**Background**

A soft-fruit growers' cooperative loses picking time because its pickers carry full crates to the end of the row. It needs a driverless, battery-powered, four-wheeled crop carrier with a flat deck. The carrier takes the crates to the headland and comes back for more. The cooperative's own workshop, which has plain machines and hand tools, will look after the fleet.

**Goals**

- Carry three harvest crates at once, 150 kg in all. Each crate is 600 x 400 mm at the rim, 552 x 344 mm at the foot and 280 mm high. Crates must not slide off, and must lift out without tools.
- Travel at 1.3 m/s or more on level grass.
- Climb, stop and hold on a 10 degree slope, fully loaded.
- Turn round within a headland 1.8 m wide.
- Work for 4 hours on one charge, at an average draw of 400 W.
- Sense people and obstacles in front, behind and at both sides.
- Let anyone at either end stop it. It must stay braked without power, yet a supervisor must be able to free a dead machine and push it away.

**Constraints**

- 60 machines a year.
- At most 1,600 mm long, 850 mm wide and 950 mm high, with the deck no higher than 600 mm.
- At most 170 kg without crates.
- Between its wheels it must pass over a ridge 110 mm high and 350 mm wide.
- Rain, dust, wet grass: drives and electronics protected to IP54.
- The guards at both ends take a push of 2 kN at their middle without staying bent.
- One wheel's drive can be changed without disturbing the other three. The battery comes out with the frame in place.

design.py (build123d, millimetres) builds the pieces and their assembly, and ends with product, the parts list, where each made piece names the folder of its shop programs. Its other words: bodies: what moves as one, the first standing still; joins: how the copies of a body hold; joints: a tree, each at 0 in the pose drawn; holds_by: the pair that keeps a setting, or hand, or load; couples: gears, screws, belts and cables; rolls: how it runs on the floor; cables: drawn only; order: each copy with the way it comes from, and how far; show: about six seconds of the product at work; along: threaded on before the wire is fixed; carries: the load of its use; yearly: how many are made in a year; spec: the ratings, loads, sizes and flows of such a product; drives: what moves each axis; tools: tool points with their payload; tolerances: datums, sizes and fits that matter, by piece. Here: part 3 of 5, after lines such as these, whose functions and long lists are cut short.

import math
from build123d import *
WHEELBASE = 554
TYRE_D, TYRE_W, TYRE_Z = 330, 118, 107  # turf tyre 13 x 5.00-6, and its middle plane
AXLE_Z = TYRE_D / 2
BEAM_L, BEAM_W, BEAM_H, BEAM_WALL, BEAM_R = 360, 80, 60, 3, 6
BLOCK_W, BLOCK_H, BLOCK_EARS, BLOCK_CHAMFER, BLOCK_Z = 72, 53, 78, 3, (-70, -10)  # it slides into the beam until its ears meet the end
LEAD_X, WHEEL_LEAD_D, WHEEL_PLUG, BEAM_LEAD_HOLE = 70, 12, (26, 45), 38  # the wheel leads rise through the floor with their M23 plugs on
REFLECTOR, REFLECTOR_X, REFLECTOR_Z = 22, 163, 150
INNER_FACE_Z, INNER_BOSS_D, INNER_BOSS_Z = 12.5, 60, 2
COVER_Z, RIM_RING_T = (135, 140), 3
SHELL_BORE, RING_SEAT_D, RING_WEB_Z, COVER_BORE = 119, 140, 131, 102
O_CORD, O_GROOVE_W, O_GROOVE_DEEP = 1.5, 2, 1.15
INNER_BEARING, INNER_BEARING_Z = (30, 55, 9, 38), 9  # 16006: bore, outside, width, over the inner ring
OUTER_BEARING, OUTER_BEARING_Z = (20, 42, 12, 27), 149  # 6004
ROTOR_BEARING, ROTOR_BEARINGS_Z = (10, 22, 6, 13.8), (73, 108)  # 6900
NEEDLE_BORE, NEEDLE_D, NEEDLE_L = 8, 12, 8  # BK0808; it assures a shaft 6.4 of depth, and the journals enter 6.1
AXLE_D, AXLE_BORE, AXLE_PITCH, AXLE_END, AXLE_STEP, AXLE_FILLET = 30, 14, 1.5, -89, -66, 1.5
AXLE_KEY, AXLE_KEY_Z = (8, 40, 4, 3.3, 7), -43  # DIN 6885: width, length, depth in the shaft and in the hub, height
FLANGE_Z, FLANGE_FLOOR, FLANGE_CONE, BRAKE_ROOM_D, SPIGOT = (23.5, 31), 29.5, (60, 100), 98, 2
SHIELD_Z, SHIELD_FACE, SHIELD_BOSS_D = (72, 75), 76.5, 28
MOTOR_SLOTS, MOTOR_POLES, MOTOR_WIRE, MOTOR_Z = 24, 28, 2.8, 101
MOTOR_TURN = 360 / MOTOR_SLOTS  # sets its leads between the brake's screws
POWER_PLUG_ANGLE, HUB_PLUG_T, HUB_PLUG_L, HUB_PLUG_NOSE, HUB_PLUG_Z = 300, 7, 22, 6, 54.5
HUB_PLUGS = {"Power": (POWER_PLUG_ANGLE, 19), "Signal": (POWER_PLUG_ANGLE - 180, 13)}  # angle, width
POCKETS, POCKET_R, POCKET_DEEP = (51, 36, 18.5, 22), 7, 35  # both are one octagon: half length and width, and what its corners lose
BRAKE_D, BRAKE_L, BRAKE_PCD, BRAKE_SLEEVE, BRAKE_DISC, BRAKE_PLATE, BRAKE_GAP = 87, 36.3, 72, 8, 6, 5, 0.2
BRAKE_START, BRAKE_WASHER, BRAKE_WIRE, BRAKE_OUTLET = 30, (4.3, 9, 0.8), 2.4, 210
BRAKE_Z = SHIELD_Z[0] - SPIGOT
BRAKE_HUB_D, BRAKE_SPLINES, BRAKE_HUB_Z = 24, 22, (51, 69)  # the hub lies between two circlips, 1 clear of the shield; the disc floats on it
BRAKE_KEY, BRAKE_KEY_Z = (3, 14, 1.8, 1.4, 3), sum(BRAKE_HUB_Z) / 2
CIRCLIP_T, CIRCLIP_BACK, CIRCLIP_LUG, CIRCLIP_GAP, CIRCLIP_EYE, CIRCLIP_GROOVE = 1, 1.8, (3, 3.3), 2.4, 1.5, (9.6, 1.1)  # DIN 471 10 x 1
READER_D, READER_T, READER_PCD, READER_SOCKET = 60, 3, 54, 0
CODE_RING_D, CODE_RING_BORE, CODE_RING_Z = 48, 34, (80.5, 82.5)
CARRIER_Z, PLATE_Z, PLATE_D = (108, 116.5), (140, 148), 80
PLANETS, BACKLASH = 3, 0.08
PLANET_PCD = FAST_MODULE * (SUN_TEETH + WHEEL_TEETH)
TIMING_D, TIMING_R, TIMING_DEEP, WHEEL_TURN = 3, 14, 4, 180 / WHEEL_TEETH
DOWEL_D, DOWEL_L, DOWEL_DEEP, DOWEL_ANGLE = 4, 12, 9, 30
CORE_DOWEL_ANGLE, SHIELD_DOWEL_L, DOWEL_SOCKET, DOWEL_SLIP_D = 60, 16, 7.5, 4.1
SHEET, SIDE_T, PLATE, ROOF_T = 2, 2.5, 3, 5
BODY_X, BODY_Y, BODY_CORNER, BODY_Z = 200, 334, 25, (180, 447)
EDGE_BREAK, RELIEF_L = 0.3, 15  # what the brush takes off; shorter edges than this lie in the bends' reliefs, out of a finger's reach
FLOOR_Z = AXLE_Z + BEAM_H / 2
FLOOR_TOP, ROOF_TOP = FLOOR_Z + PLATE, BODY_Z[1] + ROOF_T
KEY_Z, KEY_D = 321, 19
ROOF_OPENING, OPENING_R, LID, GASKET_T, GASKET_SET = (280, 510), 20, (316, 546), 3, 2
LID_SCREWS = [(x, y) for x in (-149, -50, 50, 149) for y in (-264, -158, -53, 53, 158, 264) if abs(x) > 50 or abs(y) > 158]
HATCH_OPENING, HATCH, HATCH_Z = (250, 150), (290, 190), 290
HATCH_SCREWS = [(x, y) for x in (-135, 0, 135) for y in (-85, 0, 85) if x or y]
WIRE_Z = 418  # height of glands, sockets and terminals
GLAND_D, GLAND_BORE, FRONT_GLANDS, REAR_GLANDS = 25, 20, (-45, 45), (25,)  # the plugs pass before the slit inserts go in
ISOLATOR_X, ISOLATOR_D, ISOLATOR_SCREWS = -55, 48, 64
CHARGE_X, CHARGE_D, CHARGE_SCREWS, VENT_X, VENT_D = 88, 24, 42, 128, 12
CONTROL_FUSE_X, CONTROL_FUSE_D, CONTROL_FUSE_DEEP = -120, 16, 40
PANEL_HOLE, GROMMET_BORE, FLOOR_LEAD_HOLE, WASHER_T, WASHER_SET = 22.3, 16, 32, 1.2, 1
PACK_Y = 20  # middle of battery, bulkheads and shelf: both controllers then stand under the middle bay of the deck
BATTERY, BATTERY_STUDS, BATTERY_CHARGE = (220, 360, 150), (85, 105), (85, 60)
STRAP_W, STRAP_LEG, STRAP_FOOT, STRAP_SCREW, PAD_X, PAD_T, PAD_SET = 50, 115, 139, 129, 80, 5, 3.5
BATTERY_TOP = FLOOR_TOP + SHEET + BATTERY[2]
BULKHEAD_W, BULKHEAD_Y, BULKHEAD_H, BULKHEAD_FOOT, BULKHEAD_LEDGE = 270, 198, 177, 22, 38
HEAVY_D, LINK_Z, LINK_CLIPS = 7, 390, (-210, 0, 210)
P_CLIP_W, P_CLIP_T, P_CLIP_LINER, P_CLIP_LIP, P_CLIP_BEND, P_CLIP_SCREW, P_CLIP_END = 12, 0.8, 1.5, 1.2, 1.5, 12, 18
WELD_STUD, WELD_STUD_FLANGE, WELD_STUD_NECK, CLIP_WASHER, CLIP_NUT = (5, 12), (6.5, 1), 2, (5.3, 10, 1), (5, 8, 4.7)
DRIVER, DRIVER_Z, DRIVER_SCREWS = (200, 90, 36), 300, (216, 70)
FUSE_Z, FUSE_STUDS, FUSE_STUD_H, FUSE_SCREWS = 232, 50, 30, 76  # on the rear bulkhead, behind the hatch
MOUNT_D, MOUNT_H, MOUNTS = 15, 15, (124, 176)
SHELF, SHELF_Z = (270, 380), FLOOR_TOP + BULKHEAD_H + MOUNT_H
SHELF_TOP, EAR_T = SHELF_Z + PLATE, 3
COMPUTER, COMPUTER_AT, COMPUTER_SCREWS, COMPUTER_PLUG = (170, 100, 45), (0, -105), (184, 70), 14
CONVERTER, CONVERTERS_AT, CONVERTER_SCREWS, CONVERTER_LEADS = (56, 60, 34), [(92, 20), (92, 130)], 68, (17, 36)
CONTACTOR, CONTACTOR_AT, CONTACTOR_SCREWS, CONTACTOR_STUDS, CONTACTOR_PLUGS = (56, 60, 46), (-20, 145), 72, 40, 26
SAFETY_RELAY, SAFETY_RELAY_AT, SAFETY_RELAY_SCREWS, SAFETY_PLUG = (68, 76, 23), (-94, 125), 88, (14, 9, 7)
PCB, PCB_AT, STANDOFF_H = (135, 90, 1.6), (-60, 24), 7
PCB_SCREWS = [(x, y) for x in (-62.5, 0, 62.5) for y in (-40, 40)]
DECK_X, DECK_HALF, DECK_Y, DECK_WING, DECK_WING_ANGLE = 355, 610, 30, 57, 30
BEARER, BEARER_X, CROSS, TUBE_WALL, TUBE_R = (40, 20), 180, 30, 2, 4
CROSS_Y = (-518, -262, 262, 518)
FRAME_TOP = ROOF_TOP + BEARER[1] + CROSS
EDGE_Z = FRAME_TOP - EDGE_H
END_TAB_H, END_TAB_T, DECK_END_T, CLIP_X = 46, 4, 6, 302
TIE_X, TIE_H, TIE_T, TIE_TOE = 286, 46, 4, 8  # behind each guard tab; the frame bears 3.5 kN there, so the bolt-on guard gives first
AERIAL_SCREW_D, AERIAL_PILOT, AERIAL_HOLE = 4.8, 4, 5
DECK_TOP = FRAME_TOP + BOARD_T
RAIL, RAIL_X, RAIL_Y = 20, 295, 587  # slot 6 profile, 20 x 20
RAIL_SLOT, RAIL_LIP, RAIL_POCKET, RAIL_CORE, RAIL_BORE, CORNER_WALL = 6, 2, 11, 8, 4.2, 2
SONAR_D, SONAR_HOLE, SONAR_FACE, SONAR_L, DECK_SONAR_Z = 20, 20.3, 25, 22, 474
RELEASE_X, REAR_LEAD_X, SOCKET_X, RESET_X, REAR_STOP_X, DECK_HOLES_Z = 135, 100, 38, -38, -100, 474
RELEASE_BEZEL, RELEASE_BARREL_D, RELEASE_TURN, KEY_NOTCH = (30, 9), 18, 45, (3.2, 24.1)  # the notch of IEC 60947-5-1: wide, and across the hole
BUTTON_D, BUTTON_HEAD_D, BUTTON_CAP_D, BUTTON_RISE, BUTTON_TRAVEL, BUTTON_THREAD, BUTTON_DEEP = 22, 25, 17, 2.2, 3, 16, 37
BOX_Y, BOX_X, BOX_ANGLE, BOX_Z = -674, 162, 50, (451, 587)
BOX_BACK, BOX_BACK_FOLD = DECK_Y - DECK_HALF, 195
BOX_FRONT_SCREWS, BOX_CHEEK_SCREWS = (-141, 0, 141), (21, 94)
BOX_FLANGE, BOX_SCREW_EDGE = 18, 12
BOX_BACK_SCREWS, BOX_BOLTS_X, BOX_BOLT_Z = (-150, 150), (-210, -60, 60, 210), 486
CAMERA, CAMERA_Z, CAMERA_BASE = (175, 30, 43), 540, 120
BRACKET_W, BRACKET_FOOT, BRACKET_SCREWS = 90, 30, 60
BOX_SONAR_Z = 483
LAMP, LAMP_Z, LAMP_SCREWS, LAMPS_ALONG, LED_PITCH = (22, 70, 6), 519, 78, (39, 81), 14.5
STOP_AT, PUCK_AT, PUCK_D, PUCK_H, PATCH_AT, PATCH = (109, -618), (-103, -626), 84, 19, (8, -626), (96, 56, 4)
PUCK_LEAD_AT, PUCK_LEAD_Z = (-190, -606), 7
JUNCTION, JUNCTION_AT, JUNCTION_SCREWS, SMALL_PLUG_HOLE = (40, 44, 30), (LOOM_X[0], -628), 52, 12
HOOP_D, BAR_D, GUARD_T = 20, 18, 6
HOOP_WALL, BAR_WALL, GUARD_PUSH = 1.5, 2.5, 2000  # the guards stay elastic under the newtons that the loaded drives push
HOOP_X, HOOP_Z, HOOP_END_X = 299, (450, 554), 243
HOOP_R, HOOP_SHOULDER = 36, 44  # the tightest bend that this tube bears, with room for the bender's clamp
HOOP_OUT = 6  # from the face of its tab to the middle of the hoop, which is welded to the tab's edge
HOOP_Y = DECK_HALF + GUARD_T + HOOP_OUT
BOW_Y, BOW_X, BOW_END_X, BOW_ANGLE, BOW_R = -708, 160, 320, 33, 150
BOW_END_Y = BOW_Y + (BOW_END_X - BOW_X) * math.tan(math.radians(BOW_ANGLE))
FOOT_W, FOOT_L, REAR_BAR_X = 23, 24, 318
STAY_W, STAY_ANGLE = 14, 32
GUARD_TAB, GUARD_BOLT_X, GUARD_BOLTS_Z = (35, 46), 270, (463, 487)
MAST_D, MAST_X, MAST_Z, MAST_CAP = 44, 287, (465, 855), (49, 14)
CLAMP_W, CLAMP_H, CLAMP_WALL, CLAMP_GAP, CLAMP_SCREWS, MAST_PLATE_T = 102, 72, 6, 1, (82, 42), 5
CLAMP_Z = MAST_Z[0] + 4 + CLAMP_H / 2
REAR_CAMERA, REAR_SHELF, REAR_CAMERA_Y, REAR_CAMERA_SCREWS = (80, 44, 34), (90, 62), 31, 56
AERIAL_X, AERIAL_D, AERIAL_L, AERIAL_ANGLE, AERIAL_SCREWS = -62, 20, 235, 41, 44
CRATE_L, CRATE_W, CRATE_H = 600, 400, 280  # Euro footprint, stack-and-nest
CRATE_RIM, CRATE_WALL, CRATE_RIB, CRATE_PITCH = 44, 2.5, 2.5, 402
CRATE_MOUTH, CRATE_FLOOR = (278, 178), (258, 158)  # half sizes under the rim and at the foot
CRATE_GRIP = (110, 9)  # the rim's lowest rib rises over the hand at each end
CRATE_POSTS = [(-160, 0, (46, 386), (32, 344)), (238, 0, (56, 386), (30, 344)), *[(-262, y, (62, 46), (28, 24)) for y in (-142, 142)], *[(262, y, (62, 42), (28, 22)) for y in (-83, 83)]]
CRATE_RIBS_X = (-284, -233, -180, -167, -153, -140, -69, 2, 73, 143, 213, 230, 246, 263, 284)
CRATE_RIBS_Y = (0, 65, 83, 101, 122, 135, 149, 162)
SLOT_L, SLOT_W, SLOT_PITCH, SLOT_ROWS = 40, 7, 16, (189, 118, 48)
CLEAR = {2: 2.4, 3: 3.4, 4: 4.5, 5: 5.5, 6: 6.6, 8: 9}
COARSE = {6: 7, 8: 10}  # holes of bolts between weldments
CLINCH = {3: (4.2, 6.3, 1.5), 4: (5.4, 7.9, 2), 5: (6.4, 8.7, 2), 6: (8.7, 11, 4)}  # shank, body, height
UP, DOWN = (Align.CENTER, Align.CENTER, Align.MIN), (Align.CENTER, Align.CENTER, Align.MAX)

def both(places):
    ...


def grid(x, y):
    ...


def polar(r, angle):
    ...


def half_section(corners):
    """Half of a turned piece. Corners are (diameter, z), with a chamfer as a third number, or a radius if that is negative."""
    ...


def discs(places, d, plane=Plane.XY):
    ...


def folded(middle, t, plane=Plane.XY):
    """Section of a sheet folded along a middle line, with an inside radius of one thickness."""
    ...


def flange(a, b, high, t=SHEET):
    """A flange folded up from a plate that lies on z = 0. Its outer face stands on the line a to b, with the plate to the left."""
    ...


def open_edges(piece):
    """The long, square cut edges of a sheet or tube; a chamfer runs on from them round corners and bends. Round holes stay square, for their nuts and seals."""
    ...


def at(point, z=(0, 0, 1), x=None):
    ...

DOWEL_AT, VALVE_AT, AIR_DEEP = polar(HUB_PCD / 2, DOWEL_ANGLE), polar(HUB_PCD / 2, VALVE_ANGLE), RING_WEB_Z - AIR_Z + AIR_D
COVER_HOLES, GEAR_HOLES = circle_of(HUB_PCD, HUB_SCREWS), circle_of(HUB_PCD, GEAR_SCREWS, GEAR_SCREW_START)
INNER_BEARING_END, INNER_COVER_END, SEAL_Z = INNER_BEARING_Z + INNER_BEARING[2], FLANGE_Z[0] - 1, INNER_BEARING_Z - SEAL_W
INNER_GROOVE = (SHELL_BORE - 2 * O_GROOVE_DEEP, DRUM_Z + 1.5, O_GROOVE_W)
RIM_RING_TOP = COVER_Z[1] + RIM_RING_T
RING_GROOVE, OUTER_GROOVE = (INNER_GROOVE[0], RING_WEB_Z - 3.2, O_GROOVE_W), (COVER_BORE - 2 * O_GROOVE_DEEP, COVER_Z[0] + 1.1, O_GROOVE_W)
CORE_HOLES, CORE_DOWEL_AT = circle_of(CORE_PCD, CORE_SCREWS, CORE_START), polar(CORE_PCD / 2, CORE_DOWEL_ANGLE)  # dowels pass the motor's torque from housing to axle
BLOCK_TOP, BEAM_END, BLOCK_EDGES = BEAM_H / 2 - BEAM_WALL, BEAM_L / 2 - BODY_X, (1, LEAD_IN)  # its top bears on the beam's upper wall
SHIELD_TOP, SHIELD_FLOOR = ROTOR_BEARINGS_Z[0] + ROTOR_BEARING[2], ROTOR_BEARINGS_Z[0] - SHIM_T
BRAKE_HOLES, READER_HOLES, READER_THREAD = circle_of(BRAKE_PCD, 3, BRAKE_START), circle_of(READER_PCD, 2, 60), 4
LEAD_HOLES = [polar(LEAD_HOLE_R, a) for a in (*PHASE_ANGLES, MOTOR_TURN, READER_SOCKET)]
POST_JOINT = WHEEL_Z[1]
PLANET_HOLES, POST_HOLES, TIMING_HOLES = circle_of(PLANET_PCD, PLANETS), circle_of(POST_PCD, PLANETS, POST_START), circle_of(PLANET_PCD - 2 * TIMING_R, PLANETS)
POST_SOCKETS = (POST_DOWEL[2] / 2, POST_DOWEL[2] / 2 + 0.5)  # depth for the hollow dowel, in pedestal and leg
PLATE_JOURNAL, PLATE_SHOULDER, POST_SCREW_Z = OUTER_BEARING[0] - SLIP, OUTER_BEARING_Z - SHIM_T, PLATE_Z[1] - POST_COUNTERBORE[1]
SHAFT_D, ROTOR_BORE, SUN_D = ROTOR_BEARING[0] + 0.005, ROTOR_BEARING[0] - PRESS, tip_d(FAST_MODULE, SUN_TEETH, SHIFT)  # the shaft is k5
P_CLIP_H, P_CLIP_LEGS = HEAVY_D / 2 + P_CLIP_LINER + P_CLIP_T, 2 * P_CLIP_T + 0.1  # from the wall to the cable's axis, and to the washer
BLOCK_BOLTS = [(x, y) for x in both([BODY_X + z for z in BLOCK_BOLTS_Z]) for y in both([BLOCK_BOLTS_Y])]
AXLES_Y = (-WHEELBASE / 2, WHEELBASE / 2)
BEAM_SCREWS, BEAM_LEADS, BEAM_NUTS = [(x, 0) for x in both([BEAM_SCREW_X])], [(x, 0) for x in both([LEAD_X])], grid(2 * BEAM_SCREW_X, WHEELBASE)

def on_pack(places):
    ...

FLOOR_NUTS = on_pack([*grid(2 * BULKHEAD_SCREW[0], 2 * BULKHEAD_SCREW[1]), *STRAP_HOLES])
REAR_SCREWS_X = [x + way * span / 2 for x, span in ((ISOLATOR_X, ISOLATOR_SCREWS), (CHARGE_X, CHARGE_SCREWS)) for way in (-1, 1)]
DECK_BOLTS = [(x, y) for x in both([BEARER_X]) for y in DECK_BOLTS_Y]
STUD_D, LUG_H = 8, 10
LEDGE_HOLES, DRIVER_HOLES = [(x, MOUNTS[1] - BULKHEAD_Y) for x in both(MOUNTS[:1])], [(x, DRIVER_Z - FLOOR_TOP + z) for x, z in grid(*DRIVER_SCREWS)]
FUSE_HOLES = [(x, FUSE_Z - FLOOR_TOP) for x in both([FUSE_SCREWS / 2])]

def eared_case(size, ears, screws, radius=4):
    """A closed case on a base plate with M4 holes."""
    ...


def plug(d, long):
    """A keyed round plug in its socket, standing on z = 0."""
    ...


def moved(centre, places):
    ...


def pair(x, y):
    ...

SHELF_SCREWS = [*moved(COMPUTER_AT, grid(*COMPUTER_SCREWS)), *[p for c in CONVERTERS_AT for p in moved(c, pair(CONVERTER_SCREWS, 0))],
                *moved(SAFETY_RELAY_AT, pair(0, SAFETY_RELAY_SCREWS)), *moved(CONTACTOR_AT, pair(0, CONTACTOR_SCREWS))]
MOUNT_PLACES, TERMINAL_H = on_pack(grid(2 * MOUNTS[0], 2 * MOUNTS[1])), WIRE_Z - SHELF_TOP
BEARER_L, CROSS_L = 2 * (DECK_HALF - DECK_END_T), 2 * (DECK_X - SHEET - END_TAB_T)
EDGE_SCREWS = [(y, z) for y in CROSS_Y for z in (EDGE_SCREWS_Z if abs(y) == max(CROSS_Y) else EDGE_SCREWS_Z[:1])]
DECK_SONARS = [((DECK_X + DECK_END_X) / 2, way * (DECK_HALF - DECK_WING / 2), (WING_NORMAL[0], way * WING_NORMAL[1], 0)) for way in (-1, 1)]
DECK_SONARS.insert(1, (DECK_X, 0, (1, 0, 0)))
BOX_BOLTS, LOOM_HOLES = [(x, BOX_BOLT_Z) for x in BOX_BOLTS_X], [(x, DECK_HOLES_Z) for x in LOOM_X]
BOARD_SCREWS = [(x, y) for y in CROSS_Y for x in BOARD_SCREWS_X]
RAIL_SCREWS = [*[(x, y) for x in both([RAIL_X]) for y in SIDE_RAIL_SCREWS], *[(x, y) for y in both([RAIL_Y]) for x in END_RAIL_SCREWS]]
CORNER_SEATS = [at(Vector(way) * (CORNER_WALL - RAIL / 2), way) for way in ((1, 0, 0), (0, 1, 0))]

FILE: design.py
def make_button_cap():
    with BuildPart() as cap:
        revolve(half_section([(0, -0.3), (BUTTON_CAP_D, -0.3), (BUTTON_CAP_D, BUTTON_RISE + 0.3, -0.25), (0, BUTTON_RISE + 0.3)]), Axis.Z)
    return cap.part


def make_release_collar():
    bore = RELEASE_BARREL_D + 0.2
    with BuildPart() as collar:
        revolve(half_section([(0, -13), (BUTTON_D, -13), (BUTTON_D, 0), (RELEASE_BEZEL[0], 0), (*RELEASE_BEZEL, 1.5), (bore, RELEASE_BEZEL[1]), (bore, 0), (0, 0)]), Axis.Z)
        Box(KEY_NOTCH[0] - 0.3, KEY_NOTCH[1] - PANEL_HOLE / 2 - 0.4, 3, align=(Align.CENTER, Align.MIN, Align.MAX))  # lug
    return collar.part


def make_release_barrel():
    top = RELEASE_BEZEL[1] + 1
    with BuildPart() as barrel:  # its key stays with the supervisor
        revolve(half_section([(0, 0.1), (RELEASE_BARREL_D, 0.1), (RELEASE_BARREL_D, top, 0.8), (0, top)]), Axis.Z)
        with Locations((0, 0, top)):
            Box(2, 8, 6, align=DOWN, mode=Mode.SUBTRACT)
    return barrel.part


def make_release_socket():
    with BuildPart() as socket:  # with its cap on
        revolve(half_section([(0, -BUTTON_DEEP), (BUTTON_D - 4, -BUTTON_DEEP, 2), (BUTTON_D - 4, -BUTTON_THREAD), (BUTTON_D, -BUTTON_THREAD), (BUTTON_D, 0), (28, 0), (28, 3), (25, 3), (25, 14, -2), (0, 14)]), Axis.Z)
    return socket.part


# ================================================================ sensor box; x and y are the robot's
# The box only sheds rain and drains at its corners; each unit in it is sealed.
BOX_H = BOX_Z[1] - BOX_Z[0]
CHEEK = polar(1, BOX_ANGLE)


def on_cheek(side, along, inset=0):
    """A point in plan: along the cheek from the fold, and inward from its outer face."""
    return side * (BOX_X + along * CHEEK[0] - inset * CHEEK[1]), BOX_Y + along * CHEEK[1] + inset * CHEEK[0]


def cheek_at(side, along, z):
    return at((*on_cheek(side, along), z), (side * CHEEK[1], -CHEEK[0], 0), (0, 0, 1))


def box_plan(inset, back):
    """The box's outline, set in from its outer face, as far as y = back."""
    fold, end = inset * math.tan(math.radians(BOX_ANGLE / 2)), (back - BOX_Y - inset * CHEEK[0]) / CHEEK[1]
    return [on_cheek(-1, end, inset), on_cheek(-1, fold, inset), on_cheek(1, fold, inset), on_cheek(1, end, inset)]


def face_screws(z):
    return [*[at((x, BOX_Y, z), (0, -1, 0)) for x in BOX_FRONT_SCREWS], *[cheek_at(side, along, z) for side in (1, -1) for along in BOX_CHEEK_SCREWS]]


def lamp_places(z):
    return [cheek_at(side, along, z) for along in LAMPS_ALONG for side in (1, -1)]


def make_box_face(brushed=True):
    lamp_z = LAMP_Z - BOX_Z[0]
    with BuildPart() as face:
        extrude(folded(box_plan(SHEET / 2, BOX_BACK - 1), SHEET), BOX_H, dir=(0, 0, 1))
        with BuildSketch(Plane.XZ.offset(-BOX_Y)):
            with Locations((0, CAMERA_Z - BOX_Z[0])):
                SlotOverall(CAMERA[0] + 1, CAMERA[1] + 1)
            with Locations((0, BOX_SONAR_Z - BOX_Z[0])):
                Circle(SONAR_HOLE / 2)
        extrude(amount=-SHEET, mode=Mode.SUBTRACT)
        for places, d in ((face_screws(BOX_SCREW_EDGE) + face_screws(BOX_H - BOX_SCREW_EDGE), CLEAR[3]), (lamp_places(lamp_z), SMALL_PLUG_HOLE),
                          (lamp_places(lamp_z - LAMP_SCREWS / 2) + lamp_places(lamp_z + LAMP_SCREWS / 2), CLINCH[3][0])):
            with Locations(*places):
                Cylinder(d / 2, 4 * SHEET, mode=Mode.SUBTRACT)
        if brushed:
            chamfer(open_edges(face.part), EDGE_BREAK)
    return face.part


def box_pan(back, back_high):
    """Floor or lid of the box, lying on z = 0 with its flanges up; those of the front and cheeks take M3 clinch nuts."""
    fold, end = SHEET + 6, max(BOX_CHEEK_SCREWS) + 9
    with BuildPart() as pan:
        with BuildSketch():
            Polygon(*box_plan(3 * SHEET, back - 0.5), align=None)
            with Locations((0, back)):
                Rectangle(2 * (BOX_BACK_FOLD + SHEET), 4 * SHEET, mode=Mode.SUBTRACT)  # for the back fold and its reliefs
        extrude(amount=SHEET)
        for start, stop in ((on_cheek(-1, end, SHEET), on_cheek(-1, fold, SHEET)), ((fold - BOX_X, BOX_Y + SHEET), (BOX_X - fold, BOX_Y + SHEET)), (on_cheek(1, fold, SHEET), on_cheek(1, end, SHEET))):
            add(flange(start, stop, BOX_FLANGE))
        add(flange((BOX_BACK_FOLD, back), (-BOX_BACK_FOLD, back), back_high))
        with Locations(*face_screws(BOX_SCREW_EDGE)):
            Cylinder(CLINCH[3][0] / 2, 5 * SHEET, mode=Mode.SUBTRACT)
    return pan.part


BRACKET_Y = BOX_Y + 1 + CAMERA[2]
BRACKET_HOLES = moved((0, BRACKET_Y + BRACKET_FOOT - 10), pair(BRACKET_SCREWS, 0))
JUNCTION_HOLES = moved(JUNCTION_AT, pair(JUNCTION_SCREWS, 0))


def make_box_tray(brushed=True):
    back = Plane.XZ.offset(-BOX_BACK)
    with BuildPart() as tray:
        add(box_pan(BOX_BACK, BOX_H))
        with BuildSketch(back):  # above the floor the back wall reaches out to the cheeks
            with Locations((0, BOX_H)):
                Rectangle(2 * box_plan(SHEET + 0.5, BOX_BACK - SHEET)[-1][0], BOX_H - 3 * SHEET, align=(Align.CENTER, Align.MAX))
        extrude(amount=SHEET)
        for places, d in ((BOX_BOLTS, CLEAR[6]), (LOOM_HOLES, PANEL_HOLE), ([(x, BOX_Z[1] - BOX_SCREW_EDGE) for x in BOX_BACK_SCREWS], CLEAR[3])):
            extrude(discs([(x, z - BOX_Z[0]) for x, z in places], d, back), SHEET, mode=Mode.SUBTRACT)
        extrude(discs(BRACKET_HOLES + JUNCTION_HOLES, CLINCH[4][0]), SHEET, mode=Mode.SUBTRACT)
        if brushed:
            chamfer(open_edges(tray.part).filter_by(lambda e: abs(e.center().Z - 3 * SHEET) > 0.01), EDGE_BREAK)  # all but the slit between wall and floor
    return tray.part


PUCK_STUD = 12


def make_box_lid(brushed=True):
    """Drawn upside down, so that x is the robot's -x."""
    with BuildPart() as lid:
        add(box_pan(BOX_BACK - SHEET, BOX_FLANGE))
        extrude(discs([(x, BOX_SCREW_EDGE) for x in BOX_BACK_SCREWS], CLINCH[3][0], Plane.XZ.offset(-BOX_BACK)), 2 * SHEET, mode=Mode.SUBTRACT)
        for (x, y), d in ((STOP_AT, PANEL_HOLE), (PUCK_AT, PUCK_STUD + 0.5), (PUCK_LEAD_AT, SMALL_PLUG_HOLE), (PATCH_AT, SMALL_PLUG_HOLE)):
            extrude(discs([(-x, y)], d), SHEET, mode=Mode.SUBTRACT)
        if brushed:
            chamfer(open_edges(lid.part), EDGE_BREAK)
    return lid.part


def make_camera_bracket():
    eye = CAMERA_Z - BOX_Z[0] - SHEET
    with BuildPart() as bracket:
        extrude(folded([(BRACKET_FOOT, SHEET / 2), (SHEET / 2, SHEET / 2), (SHEET / 2, eye + 12)], SHEET, Plane.YZ), BRACKET_W / 2, both=True)
        extrude(discs(moved((0, -BRACKET_Y), BRACKET_HOLES), CLEAR[4]), SHEET, mode=Mode.SUBTRACT)
        extrude(discs(moved((0, eye), pair(BRACKET_SCREWS, 0)), CLEAR[4], Plane.XZ), -SHEET, mode=Mode.SUBTRACT)
    return bracket.part

def make_stereo_camera():
    with BuildPart() as camera:  # its back is on z = 0
        with BuildSketch():
            SlotOverall(*CAMERA[:2])
        extrude(amount=CAMERA[2])
        chamfer(camera.edges().group_by(Axis.Z)[-1], 1)
        extrude(discs(pair(CAMERA_BASE, 0), 21, Plane.XY.offset(CAMERA[2])), -3, mode=Mode.SUBTRACT)
        extrude(discs(pair(BRACKET_SCREWS, 0), 4), 8, mode=Mode.SUBTRACT)  # M4
    return camera.part


def make_camera_lens():
    with BuildPart() as lens:
        revolve(half_section([(0, 0), (19, 0), (19, 2, 0.6), (13, 2), (9, 2.8), (0, 2.8)]), Axis.Z)
    return lens.part


def make_lamp_base():
    with BuildPart() as base:  # upright along x
        with BuildSketch():
            SlotOverall(LAMP[1], LAMP[0])
        extrude(amount=LAMP[2])
        chamfer(base.edges().group_by(Axis.Z)[-1], 2)
        with BuildSketch():
            SlotCenterToCenter(LAMP_SCREWS, 9)
            with Locations(*pair(LAMP_SCREWS, 0)):
                Circle(CLEAR[3] / 2, mode=Mode.SUBTRACT)
        extrude(amount=EAR_T)
    return base.part


def make_lamp_lens():
    with BuildPart() as lens:
        with BuildSketch():
            SlotCenterToCenter(3 * LED_PITCH, 14)
        extrude(amount=1)
        with GridLocations(LED_PITCH, 0, 4, 1):
            add(revolve(half_section([(0, 1), (13, 1), (13, 5, -3.5), (0, 5)]), Axis.Z, mode=Mode.PRIVATE))
    return lens.part


STOP_D, STOP_COLLAR, STOP_RISE, STOP_TRAVEL, STOP_DEEP, STOP_BLOCK = 22, (29, 12), 35, 4, 47, (38, 20)


def make_stop_collar():
    with BuildPart() as collar:
        revolve(half_section([(0, -13), (STOP_D, -13), (STOP_D, 0), (STOP_COLLAR[0], 0), (*STOP_COLLAR, -1.2), (18, STOP_COLLAR[1]), (18, 6 - STOP_TRAVEL), (0, 6 - STOP_TRAVEL)]), Axis.Z)
    return collar.part


def make_stop_head():
    with BuildPart() as head:
        revolve(half_section([(0, 6), (17.9, 6), (17.9, 16), (32, 16, -1), (34, STOP_RISE - 6), (40, STOP_RISE - 5), (40, STOP_RISE - 1, -2), (20, STOP_RISE), (0, STOP_RISE)]), Axis.Z)
    return head.part


def make_contact_blocks():
    with BuildPart() as contacts:
        with Locations((0, 0, -13)):
            Box(STOP_COLLAR[0], STOP_COLLAR[0], 6, align=DOWN)
            with GridLocations(0, STOP_BLOCK[1] / 2, 1, 2):
                Box(STOP_BLOCK[0], STOP_BLOCK[1] / 2 - 0.3, STOP_DEEP - 13, align=DOWN)
    return contacts.part


def make_satellite_antenna():
    with BuildPart() as puck:
        revolve(half_section([(0, -12), (PUCK_STUD, -12), (PUCK_STUD, 0), (PUCK_D - 4, 0), (PUCK_D, 4, -3), (PUCK_D, PUCK_H, -8), (0, PUCK_H)]), Axis.Z)
    return puck.part


def make_patch_antenna():
    with BuildPart() as patch:
        with BuildSketch():
            RectangleRounded(*PATCH[:2], 6)
        extrude(amount=PATCH[2])
        chamfer(patch.edges().group_by(Axis.Z)[-1], 1)
    return patch.part


JUNCTION_PORTS, JUNCTION_PLUG = grid(20, 20), 10


def make_sensor_junction():
    with BuildPart() as junction:  # shares one lead among the four lamps
        add(eared_case(JUNCTION, (JUNCTION_SCREWS + 10, 20), pair(JUNCTION_SCREWS, 0)))
        with Locations(*[(x, y, JUNCTION[2]) for x, y in JUNCTION_PORTS]):
            add(plug(9, JUNCTION_PLUG))
        with Locations(at((0, JUNCTION[1] / 2, DECK_HOLES_Z - BOX_Z[0] - SHEET), (0, 1, 0))):
            add(plug(13, JUNCTION_PLUG))
    return junction.part


# ================================================================ guards, mast and aerials
def bent_tube(corners, radius, d, wall):
    with BuildPart() as tube:
        with BuildLine() as path:
            FilletPolyline(*corners, radius=radius)
        with BuildSketch(Plane(corners[0], z_dir=Vector(corners[1]) - Vector(corners[0]))):
            Circle(d / 2)
            Circle(d / 2 - wall, mode=Mode.SUBTRACT)
        sweep(path=path.line)
    return tube.part


HOOP_H = HOOP_Z[1] - HOOP_Z[0]
BOW_PATH = [(-BOW_END_X, BOW_END_Y - BOW_Y, 0), (-BOW_X, 0, 0), (BOW_X, 0, 0), (BOW_END_X, BOW_END_Y - BOW_Y, 0)]
FRONT_HOOP_PATH = [(0, 0, 0), (0, 0, HOOP_H), (HOOP_END_X - HOOP_X, 0, HOOP_H)]
REAR_HOOP_PATH = [(-HOOP_X, 0, 0), (-HOOP_X, 0, HOOP_H - HOOP_SHOULDER), (HOOP_SHOULDER - HOOP_X, 0, HOOP_H), (HOOP_X - HOOP_SHOULDER, 0, HOOP_H), (HOOP_X, 0, HOOP_H - HOOP_SHOULDER), (HOOP_X, 0, 0)]


def make_bumper_bow():
    return bent_tube(BOW_PATH, BOW_R, BAR_D, BAR_WALL)


def make_front_hoop():
    return bent_tube(FRONT_HOOP_PATH, HOOP_R, HOOP_D, HOOP_WALL)


def make_rear_hoop():
    return bent_tube(REAR_HOOP_PATH, HOOP_R, HOOP_D, HOOP_WALL)


def make_rear_bar():
    with BuildPart() as bar:
        with BuildSketch(Plane.YZ):
            Circle(BAR_D / 2)
            Circle(BAR_D / 2 - BAR_WALL, mode=Mode.SUBTRACT)
        extrude(amount=REAR_BAR_X, both=True)
    return bar.part


def make_bar_stay():
    """Welded to the rear bar, which lies along x; it bears on the deck end in line with a bearer."""
    reach = GUARD_T + HOOP_OUT + FOOT_L
    with BuildPart() as stay:
        with BuildSketch(Plane.YZ):
            Rectangle(2 * reach, STAY_W, rotation=-STAY_ANGLE, align=(Align.MAX, Align.CENTER))
            Rectangle(2 * reach, 2 * reach, mode=Mode.INTERSECT)
            Circle(BAR_D / 2, mode=Mode.SUBTRACT)
        extrude(amount=GUARD_T / 2, both=True)
    return stay.part


def make_guard_foot():
    with BuildPart() as foot:
        with BuildSketch():
            with Locations((0, FOOT_L / 2)):
                SlotCenterToCenter(FOOT_L, FOOT_W, rotation=90)
            Circle(3, mode=Mode.SUBTRACT)  # drains the hoop
        extrude(amount=GUARD_T)
    return foot.part


def make_guard_tab():
    edge = HOOP_X - GUARD_BOLT_X - math.sqrt((HOOP_D / 2) ** 2 - HOOP_OUT ** 2)
    with BuildPart() as tab:
        with BuildSketch():
            with Locations((edge - GUARD_TAB[0] / 2, 0)):
                RectangleRounded(*GUARD_TAB, 3)
            with Locations(*pair(0, GUARD_BOLTS_Z[1] - GUARD_BOLTS_Z[0])):
                Circle(COARSE[6] / 2, mode=Mode.SUBTRACT)
        extrude(amount=GUARD_T)
    return tab.part


def make_mast_plate():
    with BuildPart() as plate:
        with BuildSketch():
            RectangleRounded(CLAMP_W, CLAMP_H, 4)
            with Locations(*grid(*CLAMP_SCREWS)):
                Circle(5 / 2, mode=Mode.SUBTRACT)  # M5
            with Locations((GUARD_BOLT_X - MAST_X, GUARD_BOLTS_Z[1] - CLAMP_Z)):
                Circle(7, mode=Mode.SUBTRACT)  # lets the guard's upper bolt and its key through
        extrude(amount=MAST_PLATE_T)
    return plate.part


def make_mast_clamp():
    """A saddle round the mast's axis, z; its flanges stand clear of the plate, so that the screws squeeze the mast."""
    back, outer = MAST_D / 2 - CLAMP_GAP, MAST_D / 2 + CLAMP_WALL
    with BuildPart() as clamp:
        with BuildSketch() as plan:
            Circle(outer)
            Rectangle(2 * outer, back, align=(Align.CENTER, Align.MIN))
            with Locations((0, back)):
                Rectangle(CLAMP_W, CLAMP_WALL, align=(Align.CENTER, Align.MAX))
                Rectangle(CLAMP_W, outer, align=(Align.CENTER, Align.MIN), mode=Mode.SUBTRACT)
            fillet(plan.vertices().filter_by(lambda v: abs(abs(v.X) - outer) < 0.01 and v.Y > 1), 4)
            Circle(MAST_D / 2, mode=Mode.SUBTRACT)
            Rectangle(MAST_D, outer, align=(Align.CENTER, Align.MIN), mode=Mode.SUBTRACT)
        extrude(amount=CLAMP_H / 2, both=True)
        fillet(clamp.edges().filter_by(Axis.Y).filter_by(lambda e: abs(e.center().X) > CLAMP_W / 2 - 0.01), 4)
        extrude(discs(grid(*CLAMP_SCREWS), CLEAR[5], Plane.XZ), -outer, mode=Mode.SUBTRACT)
    return clamp.part


def make_radio_mast():
    high = MAST_Z[1] - MAST_Z[0]
    with BuildPart() as mast:
        revolve(half_section([(0, 0), (MAST_D, 0, 1), (MAST_D, high - MAST_CAP[1]), (MAST_CAP[0], high - MAST_CAP[1]), (MAST_CAP[0], high, -3), (0, high)]), Axis.Z)
    return mast.part


def make_camera_shelf():
    with BuildPart() as shelf:
        with BuildSketch():
            with Locations((0, REAR_SHELF[1] / 2 - HOOP_D / 2)):
                RectangleRounded(*REAR_SHELF, 5)
            with Locations(*moved((0, REAR_CAMERA_Y), pair(REAR_CAMERA_SCREWS, 0))):
                Circle(CLEAR[4] / 2, mode=Mode.SUBTRACT)
        extrude(amount=PLATE)
    return shelf.part


def make_rear_camera():
    with BuildPart() as camera:
        Box(*REAR_CAMERA, align=UP)
        fillet(camera.edges().filter_by(Axis.Y), 5)
        with Locations(at((0, REAR_CAMERA[1] / 2, REAR_CAMERA[2] / 2), (0, 1, 0))):
            Cylinder(10, 4, mode=Mode.SUBTRACT)  # window
        extrude(discs(pair(REAR_CAMERA_SCREWS, 0), 4), 8, mode=Mode.SUBTRACT)  # M4
    return camera.part


AERIAL_DROP, AERIAL_WAY = 30, (-polar(1, AERIAL_ANGLE)[0], 0, -polar(1, AERIAL_ANGLE)[1])


def make_stick_aerial():
    """Hangs from z = 0 on a knuckle, set to point down and outward."""
    with BuildPart() as aerial:
        with BuildSketch():  # foot
            RectangleRounded(26, AERIAL_SCREWS + 14, 5, rotation=90)
            with Locations(*pair(AERIAL_SCREWS, 0)):
                Circle(AERIAL_HOLE / 2, mode=Mode.SUBTRACT)
        extrude(amount=-EAR_T)
        Box(20, 2 * AERIAL_D + 6, AERIAL_DROP + 10, align=DOWN)
        with Locations(at((0, AERIAL_D - 2, -AERIAL_DROP), AERIAL_WAY)):
            add(revolve(half_section([(0, 0), (AERIAL_D, 0), (AERIAL_D, AERIAL_L, -6), (0, AERIAL_L)]), Axis.Z, mode=Mode.PRIVATE))
    return aerial.part


# ================================================================ crate
def crate_taper(x, y, top, foot, inset):
    high = CRATE_H - CRATE_RIM + 1
    with BuildPart() as taper:
        for plane, middle, upper, lower, mode in ((Plane.XZ, x, top[0], foot[0], Mode.ADD), (Plane.YZ, y, top[1], foot[1], Mode.INTERSECT)):
            with BuildSketch(plane):
                with Locations((middle, 0)):
                    Polygon((inset - lower / 2, inset), (lower / 2 - inset, inset), (upper / 2 - inset, high), (inset - upper / 2, high), align=None)
            extrude(amount=CRATE_L, both=True, mode=mode)
    return taper.part


def crate_row(first, count):
    return [first + k * SLOT_PITCH for k in range(count)]


def make_crate():
    neck = CRATE_H - CRATE_RIM
    top, middle, low = SLOT_ROWS
    long_slots = [(x, z) for z, first, n in ((top, -120, 20), (middle, -120, 21), (low, -120, 21)) for x in crate_row(first, n) + crate_row(-244, 4)]
    wide_end = [(y, top) for y in crate_row(-88, 12)] + [(y, middle) for y in crate_row(-96, 13)] + [(y, low) for y in both(crate_row(70, 3))]
    narrow_end = [(y, top) for y in crate_row(-48, 7)] + [(y, z) for z, n in ((top, 4), (middle, 3), (low, 3)) for y in both(crate_row(114, n))] + [(y, low) for y in both([56])]
    with BuildPart() as rim:
        for z in (neck, neck + (CRATE_RIM - CRATE_RIB) / 2, CRATE_H - CRATE_RIB):
            with BuildSketch(Plane.XY.offset(z)):
                RectangleRounded(CRATE_L, CRATE_W, 10)
            extrude(amount=CRATE_RIB)
        with BuildSketch(Plane.XY.offset(neck)):
            with Locations(*[(x, 0) for x in CRATE_RIBS_X]):
                Rectangle(CRATE_RIB, CRATE_W - 2)
            with Locations(*[(0, y) for y in both(CRATE_RIBS_Y)[1:]]):
                Rectangle(CRATE_L - 2, CRATE_RIB)
            Rectangle(2 * CRATE_MOUTH[0] + 2, 2 * CRATE_MOUTH[1] + 2)
        extrude(amount=CRATE_RIM)
        for z in (neck + CRATE_RIM / 4 - 0.5, neck + 3 * CRATE_RIM / 4 - 2):  # closer ribs over the posts
            with BuildSketch(Plane.XY.offset(z)):
                for x, y, long, wide in ((-160, 0, 40, CRATE_W - 2), (248, 0, 70, CRATE_W - 2), (-280, 142, 38, 40), (-280, -142, 38, 40), (280, 83, 38, 36), (280, -83, 38, 36)):
                    with Locations((x, y)):
                        Rectangle(long, wide)
            extrude(amount=CRATE_RIB)
        for way in (1, -1):  # hand grips
            for inset, mode in ((0, Mode.ADD), (CRATE_RIB, Mode.SUBTRACT)):
                with BuildSketch(Plane.YZ.offset(way * CRATE_L / 2)):
                    with Locations((0, neck)):
                        Trapezoid(CRATE_GRIP[0] - 3 * inset, CRATE_GRIP[1] + CRATE_RIB - inset, 45, align=(Align.CENTER, Align.MIN))
                extrude(amount=way * (CRATE_MOUTH[0] + 1 - CRATE_L / 2), mode=mode)
        with BuildSketch(Plane.XY.offset(neck)):
            Rectangle(2 * CRATE_MOUTH[0] - 3, 2 * CRATE_MOUTH[1] - 3)
        extrude(amount=CRATE_RIM, mode=Mode.SUBTRACT)
    with BuildPart() as crate:
        tapers = [(0, 0, [2 * v for v in CRATE_MOUTH], [2 * v for v in CRATE_FLOOR]), *CRATE_POSTS]
        add([crate_taper(*t, 0) for t in tapers])
        add([crate_taper(*t, CRATE_WALL) for t in tapers], mode=Mode.SUBTRACT)
        with BuildSketch(Plane.YZ.offset(-CRATE_FLOOR[0] - 1.5)):  # label holder
            with Locations((0, 40)):
                Rectangle(112, 24)
            with Locations((0, 37)):
                Rectangle(104, 22, mode=Mode.SUBTRACT)
        extrude(amount=-7)
        vents = []
        for plane, slots, deep in ((Plane.XZ.offset(-CRATE_W / 2), long_slots, CRATE_W), (Plane.YZ.offset(-282), wide_end, 28), (Plane.YZ.offset(254), narrow_end, 28)):
            with BuildSketch(plane, mode=Mode.PRIVATE) as openings:
                with Locations(*slots):
                    SlotOverall(SLOT_L, SLOT_W, rotation=90)
            vents.append(extrude(openings.sketch, deep, mode=Mode.PRIVATE))
        add(rim.part)
        add(vents, mode=Mode.SUBTRACT)
    return crate.part


# ================================================================ where the copies stand
X, Y, Z = Vector(1, 0, 0), Vector(0, 1, 0), Vector(0, 0, 1)
WHEELS = ("front left", "front right", "rear left", "rear right")
HUBS = [at((side * BODY_X, y, AXLE_Z), side * X, -Z) for y in AXLES_Y for side in (1, -1)]
HERE, FLIP, HALVES = Location(), Rot(180, 0, 0), (Rot(0, 0, 0), Rot(0, 0, 180))
PLANET_PLACES = [Rot(0, 0, k * 360 / PLANETS) * Pos(PLANET_PCD / 2, 0, 0) for k in range(PLANETS)]


def in_hubs(*spots):
    return [hub * spot for hub in HUBS for spot in spots]


def level(places, z, way=1):
    return [at((x, y, z), way * Z, X) for x, y in places]


def on_wall(places, y, way):
    """Places (x, z) on a cross wall, each facing along y and upright."""
    return [at((x, y, z), way * Y, -way * X) for x, z in places]


def on_deck(places):
    return moved((0, DECK_Y), places)


def behind(places, deep):
    """Facing the other way, so far behind these places: where the nuts of screws sit."""
    return [place * up(-deep) * FLIP for place in places]


def up(z):
    return Pos(0, 0, z)


PANEL_Y, DECK_BACK = BODY_Y + SHEET, DECK_Y + DECK_HALF
FLANGE_Y, SEALED_Y = PANEL_Y + GASKET_SET, PANEL_Y + WASHER_SET
HATCH_HOLES, PCB_HOLES, PCB_Z = moved((0, HATCH_Z), HATCH_SCREWS), moved(PCB_AT, PCB_SCREWS), SHELF_TOP + STANDOFF_H
FRONT_WIRES, REAR_WIRES = ([(x, WIRE_Z) for x in row] for row in (FRONT_GLANDS, REAR_GLANDS))
CONTROLLERS = [at((0, PACK_Y + way * BULKHEAD_Y, DRIVER_Z), way * Y, -way * X) for way in (-1, 1)]
DECK_HALVES = [Pos(0, DECK_Y) * half for half in HALVES]
SONARS = [half * at((x, y, DECK_SONAR_Z), normal, Z) for half in DECK_HALVES for x, y, normal in DECK_SONARS]
RAIL_CORNERS = [half * Pos(x, -RAIL_Y, DECK_TOP + RAIL / 2) * Rot(0, 0, turn) for half in DECK_HALVES for x, turn in ((RAIL_X, -90), (-RAIL_X, 180))]
FRONT_HOOP_Y, REAR_HOOP_Y, GUARD_TAB_Z = DECK_Y - HOOP_Y, DECK_Y + HOOP_Y, sum(GUARD_BOLTS_Z) / 2
SHELF_FOR_CAMERA_Z, AERIAL_AT = HOOP_Z[1] + HOOP_D / 2, (AERIAL_X, DECK_Y + CROSS_Y[-1])
BULKHEADS = [Pos(0, PACK_Y) * half * Pos(0, BULKHEAD_Y, FLOOR_TOP) for half in HALVES[::-1]]
REAR_HOLES, BOX_BACK_HOLES = [(x, WIRE_Z) for x in REAR_SCREWS_X], [(x, BOX_Z[1] - BOX_SCREW_EDGE) for x in BOX_BACK_SCREWS]
LAMP_HOLES = [place * spot for place in lamp_places(LAMP_Z) for spot in level(pair(LAMP_SCREWS, 0), 0)]
BOX_FLOOR, BOX_CEILING = BOX_Z[0] + SHEET, BOX_Z[1] - SHEET
GLANDS = on_wall(FRONT_WIRES, -SEALED_Y, -1) + on_wall(REAR_WIRES, SEALED_Y, 1)
RESET, REAR_STOP, RELEASE, SOCKET = (on_wall([(x, DECK_HOLES_Z)], DECK_BACK, 1) for x in (RESET_X, REAR_STOP_X, RELEASE_X, SOCKET_X))
REAR_SONAR = [at((0, DECK_BACK, DECK_SONAR_Z), Y, Z)]
HUB_PLUG_PLACES = {name: Rot(0, 0, angle) * Pos(POCKETS[0] - HUB_PLUG_T / 2, 0, HUB_PLUG_Z) for name, (angle, _) in HUB_PLUGS.items()}
WALL_X, LUG_Z, STUD_Y = BODY_X - SIDE_T, BATTERY_TOP + LUG_H, PACK_Y + BATTERY_STUDS[1]
LINKS_HELD, RUN_Y = [(PACK_Y + y, LINK_Z, -Z) for y in LINK_CLIPS], PACK_Y + BATTERY[1] / 2
# y, z and the side of the stud: on the left for the minus link, battery minus and the charge lead; on the right for the plus link and battery plus
P_CLIPS = [at((side * WALL_X, y, z), -side * X, way) for side, row in ((1, [*LINKS_HELD, (RUN_Y, LUG_Z, -Z), (RUN_Y, WIRE_Z, -Z)]),
                                                                       (-1, [*LINKS_HELD, (STUD_Y, (LUG_Z + FUSE_Z) / 2, -Y), (RUN_Y, FUSE_Z, Z)])) for y, z, way in row]

PLACES = {
    # hub drives
    **{name: in_hubs(HERE) for name in ("Hub shell", "Inner cover", "Outer cover", "Rim ring", "Ring gear", "Axle", "Axle sleeve", "Axle collar", "Axle block", "Brake housing", "End shield",
                                        "Stator housing", "Carrier plate", "Sun shaft", "Rotor hub", "Brake hub")},
    **{f"Motor {part}": in_hubs(up(MOTOR_Z) * Rot(0, 0, MOTOR_TURN) * FLIP) for part in ("stator", "windings", "magnets", "sensor board")},
    **{f"Brake {part}": in_hubs(up(BRAKE_Z) * FLIP) for part in ("body", "plate", "disc")},
    **{f"{name} {ring} ring": in_hubs(*map(up, heights)) for ring in ("inner", "outer")
       for name, heights in (("Axle bearing", [INNER_BEARING_Z]), ("Cover bearing", [OUTER_BEARING_Z]), ("Rotor bearing", ROTOR_BEARINGS_Z))},
    **{f"{name} {part}": in_hubs(place) for name, place in HUB_PLUG_PLACES.items() for part in ("socket", "plug")},
    "Outer circlip": in_hubs(up(BRAKE_HUB_Z[1])),
    "Inner circlip": in_hubs(up(BRAKE_HUB_Z[0] - CIRCLIP_T)),
    "Tyre": in_hubs(up(TYRE_Z)),
    "Post dowel": in_hubs(*level(POST_HOLES, POST_JOINT - POST_SOCKETS[0])),
    "Inner thrust washer": in_hubs(*level(PLANET_HOLES, CARRIER_Z[1])),
    "Outer thrust washer": in_hubs(*level(PLANET_HOLES, PLATE_Z[0], -1)),
    "Planet pinion": in_hubs(*PLANET_PLACES),
    "Planet wheel": in_hubs(*[place * Rot(0, 0, WHEEL_TURN) for place in PLANET_PLACES]),
    "Housing needle bearing": in_hubs(*level(PLANET_HOLES, CARRIER_Z[1] - NEEDLE_L)),
    "Plate needle bearing": in_hubs(*level(PLANET_HOLES, PLATE_Z[1], -1)),
    "Lead bush": in_hubs(*level(LEAD_HOLES, BRAKE_Z)),
    "Encoder reader": in_hubs(up(SHIELD_FACE)),
    "Encoder ring": in_hubs(up(CODE_RING_Z[0])),
    "Shaft seal": in_hubs(up(SEAL_Z)),
    "Inner O-ring": in_hubs(up(INNER_GROOVE[1] + O_GROOVE_W / 2)),
    "Ring O-ring": in_hubs(up(RING_GROOVE[1] + O_GROOVE_W / 2)),
    "Outer O-ring": in_hubs(up(OUTER_GROOVE[1] + O_GROOVE_W / 2)),
    "Ring dowel": in_hubs(*level([DOWEL_AT], RING_WEB_Z - DOWEL_DEEP)),
    "Axle dowel": in_hubs(*level([CORE_DOWEL_AT], FLANGE_Z[1] - DOWEL_L / 2)),
    "Shield dowel": in_hubs(*level([CORE_DOWEL_AT], (sum(SHIELD_Z) - SHIELD_DOWEL_L) / 2)),
    "Hub shim": in_hubs(up(PLATE_SHOULDER)),
    "Rotor shim": in_hubs(up(SHIELD_FLOOR)),
    "Tyre valve": in_hubs(*level([VALVE_AT], RING_WEB_Z)),
    "Axle seal": in_hubs(up(AXLE_END)),
    "Axle key": in_hubs(at((AXLE_D / 2 - AXLE_KEY[2], 0, AXLE_KEY_Z), X, Z)),
    "Brake key": in_hubs(at((SHAFT_D / 2 - BRAKE_KEY[2], 0, BRAKE_KEY_Z), X, Z)),
    "Axle nut": in_hubs(up(BLOCK_Z[0]) * FLIP),
    "Core screw": in_hubs(*level(CORE_HOLES, CARRIER_Z[1])),
    "Post screw": in_hubs(*level(POST_HOLES, POST_SCREW_Z)),
    "Outer cover screw": in_hubs(*level(GEAR_HOLES, COVER_Z[1])),
    "Brake washer": in_hubs(*level(BRAKE_HOLES, BRAKE_Z - BRAKE_L, -1)),
    "Brake screw": in_hubs(*level(BRAKE_HOLES, BRAKE_Z - BRAKE_L - BRAKE_WASHER[2], -1)),
    "Encoder screw": in_hubs(*level(READER_HOLES, SHIELD_FACE + READER_T)),
    "Rim screw": in_hubs(*level(COVER_HOLES, RIM_RING_TOP)),
    "Inner cover screw": in_hubs(*level(COVER_HOLES, INNER_FACE_Z, -1)),
    # beams and body
    "Axle beam": [Pos(0, y, AXLE_Z) for y in AXLES_Y],
    "Axle bolt": level([(x, axle + y) for axle in AXLES_Y for x, y in BLOCK_BOLTS], AXLE_Z + BLOCK_TOP - BLOCK_H, -1),
    "Beam screw": level(BEAM_NUTS, FLOOR_Z - BEAM_WALL, -1),
    "Beam nut": level(BEAM_NUTS, FLOOR_TOP),
    "Reflector": on_wall([(x, REFLECTOR_Z) for x in both([REFLECTOR_X])], AXLES_Y[0] - BEAM_W / 2, -1),
    "Floor": [up(FLOOR_Z)],
    "Axle doubler": [at((side * BODY_X, y, FLOOR_TOP), Z, side * X) for side in (1, -1) for y in AXLES_Y],
    "Battery tray": [Pos(0, PACK_Y, FLOOR_TOP)],
    "Side panel": [up(BODY_Z[0]) * half for half in HALVES],
    "Front panel": on_wall([(0, BODY_Z[0])], -BODY_Y, -1),
    "Rear panel": on_wall([(0, BODY_Z[0])], BODY_Y, 1),
    "Roof": [up(BODY_Z[1])],
    "Weld nut": level(DECK_BOLTS, BODY_Z[1], -1),
    "Floor nut": level(FLOOR_NUTS, FLOOR_Z, -1),
    "Floor grommet": level(grid(2 * LEAD_X, WHEELBASE), FLOOR_Z),
    "Lid spacer": level(LID_SCREWS, ROOF_TOP),
    "Lid gasket": [up(ROOF_TOP)],
    "Body lid": [up(ROOF_TOP + GASKET_SET)],
    "Lid screw": level(LID_SCREWS, ROOF_TOP + GASKET_SET + SHEET),
    "Hatch nut": on_wall(HATCH_HOLES, BODY_Y, -1),
    "Hatch spacer": on_wall(HATCH_HOLES, PANEL_Y, 1),
    "Hatch gasket": on_wall([(0, HATCH_Z)], PANEL_Y, 1),
    "Hatch": on_wall([(0, HATCH_Z)], FLANGE_Y, 1),
    "Hatch screw": on_wall(HATCH_HOLES, FLANGE_Y + SHEET, 1),
    "Key switch seal": on_wall([(0, KEY_Z)], -PANEL_Y, -1),
    "Key switch": [at((0, -SEALED_Y, KEY_Z), -Y, Z)],
    "Key switch nut": on_wall([(0, KEY_Z)], -BODY_Y, 1),
    "Gland seal": on_wall(FRONT_WIRES, -PANEL_Y, -1) + on_wall(REAR_WIRES, PANEL_Y, 1),
    "Cable gland": GLANDS,
    "Gland insert": GLANDS[:2],
    "Rear gland insert": GLANDS[2:],
    "Gland nut": on_wall(FRONT_WIRES, -BODY_Y, 1) + on_wall(REAR_WIRES, BODY_Y, -1),
    "Isolator gasket": on_wall([(ISOLATOR_X, WIRE_Z)], PANEL_Y, 1),
    "Isolator": on_wall([(ISOLATOR_X, WIRE_Z)], FLANGE_Y, 1),
    "Socket gasket": on_wall([(CHARGE_X, WIRE_Z)], PANEL_Y, 1),
    "Charge socket": on_wall([(CHARGE_X, WIRE_Z)], FLANGE_Y, 1),
    "Vent seal": on_wall([(VENT_X, WIRE_Z)], PANEL_Y, 1),
    "Vent": on_wall([(VENT_X, WIRE_Z)], SEALED_Y, 1),
    "Vent nut": on_wall([(VENT_X, WIRE_Z)], BODY_Y, -1),
    "Control fuse seal": on_wall([(CONTROL_FUSE_X, WIRE_Z)], PANEL_Y, 1),
    "Control fuse": on_wall([(CONTROL_FUSE_X, WIRE_Z)], SEALED_Y, 1),
    "Control fuse nut": on_wall([(CONTROL_FUSE_X, WIRE_Z)], BODY_Y, -1),
    "Rear panel nut": on_wall(REAR_HOLES, BODY_Y, -1),
    "Flange spacer": on_wall(REAR_HOLES, PANEL_Y, 1),
    "Rear panel screw": on_wall(REAR_HOLES, FLANGE_Y + EAR_T, 1),
    # inside the body
    "Battery": [Pos(0, PACK_Y, FLOOR_TOP + SHEET)],
    "Battery pad": level(on_pack(pair(2 * PAD_X, 0)), BATTERY_TOP),
    "Battery strap": [Pos(0, PACK_Y, FLOOR_TOP)],
    "Strap screw": level(FLOOR_NUTS[4:], FLOOR_TOP + PLATE),
    "Bulkhead": BULKHEADS,
    "Edge trim": [place * Pos(0, -PLATE / 2, BULKHEAD_H / 2) * half * Pos(BULKHEAD_W / 2, 0) for place in BULKHEADS for half in HALVES],
    "P-clip band": P_CLIPS,
    "P-clip liner": P_CLIPS,
    **{name: [clip * Pos(P_CLIP_SCREW, 0, z) for clip in P_CLIPS] for name, z in (("Weld stud", 0), ("Clip washer", P_CLIP_LEGS), ("Clip nut", P_CLIP_LEGS + CLIP_WASHER[2]))},
    "Ledge nut": [place * spot for place in BULKHEADS for spot in level(LEDGE_HOLES, BULKHEAD_H - PLATE, -1)],

    "Controller nut": [place * spot for place in BULKHEADS for spot in on_wall(DRIVER_HOLES, -PLATE, -1)],
    "Bulkhead screw": level(FLOOR_NUTS[:4], FLOOR_TOP + PLATE),
    "Motor controller": CONTROLLERS,
    "Controller screw": [place * spot for place in CONTROLLERS for spot in level(grid(*DRIVER_SCREWS), EAR_T)],
    "Main fuse": [at((0, PACK_Y + BULKHEAD_Y, FUSE_Z), Y, Z)],
    "Fuse nut": [BULKHEADS[1] * spot for spot in on_wall(FUSE_HOLES, -PLATE, -1)],
    "Fuse screw": [BULKHEADS[1] * spot for spot in on_wall(FUSE_HOLES, EAR_T, 1)],
    "Rubber mount": level(MOUNT_PLACES, SHELF_Z - MOUNT_H),
    "Mount screw": level(MOUNT_PLACES, SHELF_TOP),
    "Shelf": [up(SHELF_Z)],
    "Control unit": level([COMPUTER_AT], SHELF_TOP),
    "Converter 12 V": level(CONVERTERS_AT[:1], SHELF_TOP),
    "Converter 24 V": level(CONVERTERS_AT[1:], SHELF_TOP),
    "Safety relay": level([SAFETY_RELAY_AT], SHELF_TOP),
    "Contactor": level([CONTACTOR_AT], SHELF_TOP),
    "Shelf nut": level(SHELF_SCREWS, SHELF_Z, -1),
    "Shelf screw": level(SHELF_SCREWS, SHELF_TOP + EAR_T),
    "Standoff": level(PCB_HOLES, SHELF_Z),
    "Stop board": level([PCB_AT], PCB_Z),
    "Stop board screw": level(PCB_HOLES, PCB_Z + PCB[2]),
    # deck
    "Bearer": level(on_deck(pair(2 * BEARER_X, 0)), ROOF_TOP + BEARER[1] / 2),
    "Cross member": level(on_deck([(0, y) for y in CROSS_Y]), FRAME_TOP - CROSS / 2),
    "End tab": [half * at((CROSS_L / 2, y, FRAME_TOP), X, Y) for half in DECK_HALVES for y in CROSS_Y],
    "Deck end": [half * Pos(0, -DECK_HALF, EDGE_Z) for half in DECK_HALVES],
    "Deck tie": [half * Pos(x, -CROSS_Y[-1] - CROSS / 2, FRAME_TOP - CROSS) * HALVES[1] for half in DECK_HALVES for x in both([TIE_X])],
    "Deck bolt": level(DECK_BOLTS, ROOF_TOP + TUBE_WALL),
    "Deck side": [half * up(EDGE_Z) for half in DECK_HALVES],
    "Deck side screw": [half * at((DECK_X, y, z), X) for half in DECK_HALVES for y, z in EDGE_SCREWS],
    "Deck sonar": SONARS,
    "Deck sonar nut": behind(SONARS, SHEET),
    "Cable clip": level(on_deck([(x, y) for y in CROSS_Y for x in both([CLIP_X])]), FRAME_TOP - CROSS, -1),
    "Rear grommet": on_wall([(REAR_LEAD_X, DECK_HOLES_Z)], DECK_BACK, -1),
    **{f"Reset button {part}": RESET for part in ("body", "cap")},
    **{f"Rear stop {part}": REAR_STOP for part in ("collar", "head", "contacts")},
    **{f"Release switch {part}": RELEASE for part in ("collar", "barrel", "contacts")},
    "Release socket": SOCKET,
    "Panel nut": behind(RESET + SOCKET, DECK_END_T),
    "Switch nut": behind(REAR_STOP + RELEASE, DECK_END_T),
    "Rear sonar": REAR_SONAR,
    "Rear sonar nut": behind(REAR_SONAR, DECK_END_T),
    "Rivet nut": level(on_deck(BOARD_SCREWS), FRAME_TOP),
    "Deck board": [Pos(0, DECK_Y, FRAME_TOP)],
    "Deck board screw": level(on_deck(BOARD_SCREWS), DECK_TOP),
    "Side rail": [half * at((RAIL_X, 0, DECK_TOP + RAIL / 2), Z, Y) for half in DECK_HALVES],
    "End rail": [half * Pos(0, -RAIL_Y, DECK_TOP + RAIL / 2) for half in DECK_HALVES],
    "Rail corner": RAIL_CORNERS,
    "Corner screw": [corner * seat for corner in RAIL_CORNERS for seat in CORNER_SEATS],
    "Rail screw": level(on_deck(RAIL_SCREWS), DECK_TOP + (RAIL + RAIL_CORE) / 2),
    # sensor box
    "Box tray": [up(BOX_Z[0])],
    "Box face": [up(BOX_Z[0])],
    "Box lid": [up(BOX_Z[1]) * Rot(0, 180, 0)],
    "Box bolt": on_wall(BOX_BOLTS, BOX_BACK - SHEET, -1),
    "Box face screw": face_screws(BOX_Z[0] + BOX_SCREW_EDGE) + face_screws(BOX_Z[1] - BOX_SCREW_EDGE),
    "Box back screw": on_wall(BOX_BACK_HOLES, BOX_BACK, 1),
    "Tray nut": behind(face_screws(BOX_Z[0] + BOX_SCREW_EDGE), 2 * SHEET),
    "Box lid nut": behind(face_screws(BOX_Z[1] - BOX_SCREW_EDGE) + on_wall(BOX_BACK_HOLES, BOX_BACK, 1), 2 * SHEET),
    "Tray floor nut": level(BRACKET_HOLES + JUNCTION_HOLES, BOX_Z[0], -1),
    "Loom grommet": on_wall(LOOM_HOLES, BOX_BACK - SHEET, 1),
    "Sensor junction": level([JUNCTION_AT], BOX_FLOOR),
    "Junction screw": level(JUNCTION_HOLES, BOX_FLOOR + EAR_T),
    "Camera bracket": [Pos(0, BRACKET_Y, BOX_FLOOR)],
    "Bracket screw": level(BRACKET_HOLES, BOX_FLOOR + SHEET),
    "Stereo camera": on_wall([(0, CAMERA_Z)], BRACKET_Y, -1),
    "Camera lens": on_wall(moved((0, CAMERA_Z), pair(CAMERA_BASE, 0)), BRACKET_Y - CAMERA[2] + 3, -1),
    "Camera screw": on_wall(moved((0, CAMERA_Z), pair(BRACKET_SCREWS, 0)), BRACKET_Y + SHEET, 1),
    "Box sonar": on_wall([(0, BOX_SONAR_Z)], BOX_Y, -1),
    "Box sonar nut": on_wall([(0, BOX_SONAR_Z)], BOX_Y + SHEET, 1),
    "Lamp base": lamp_places(LAMP_Z),
    "Lamp lens": [place * up(LAMP[2]) for place in lamp_places(LAMP_Z)],
    "Lamp screw": [place * up(EAR_T) for place in LAMP_HOLES],
    "Lamp nut": behind(LAMP_HOLES, SHEET),
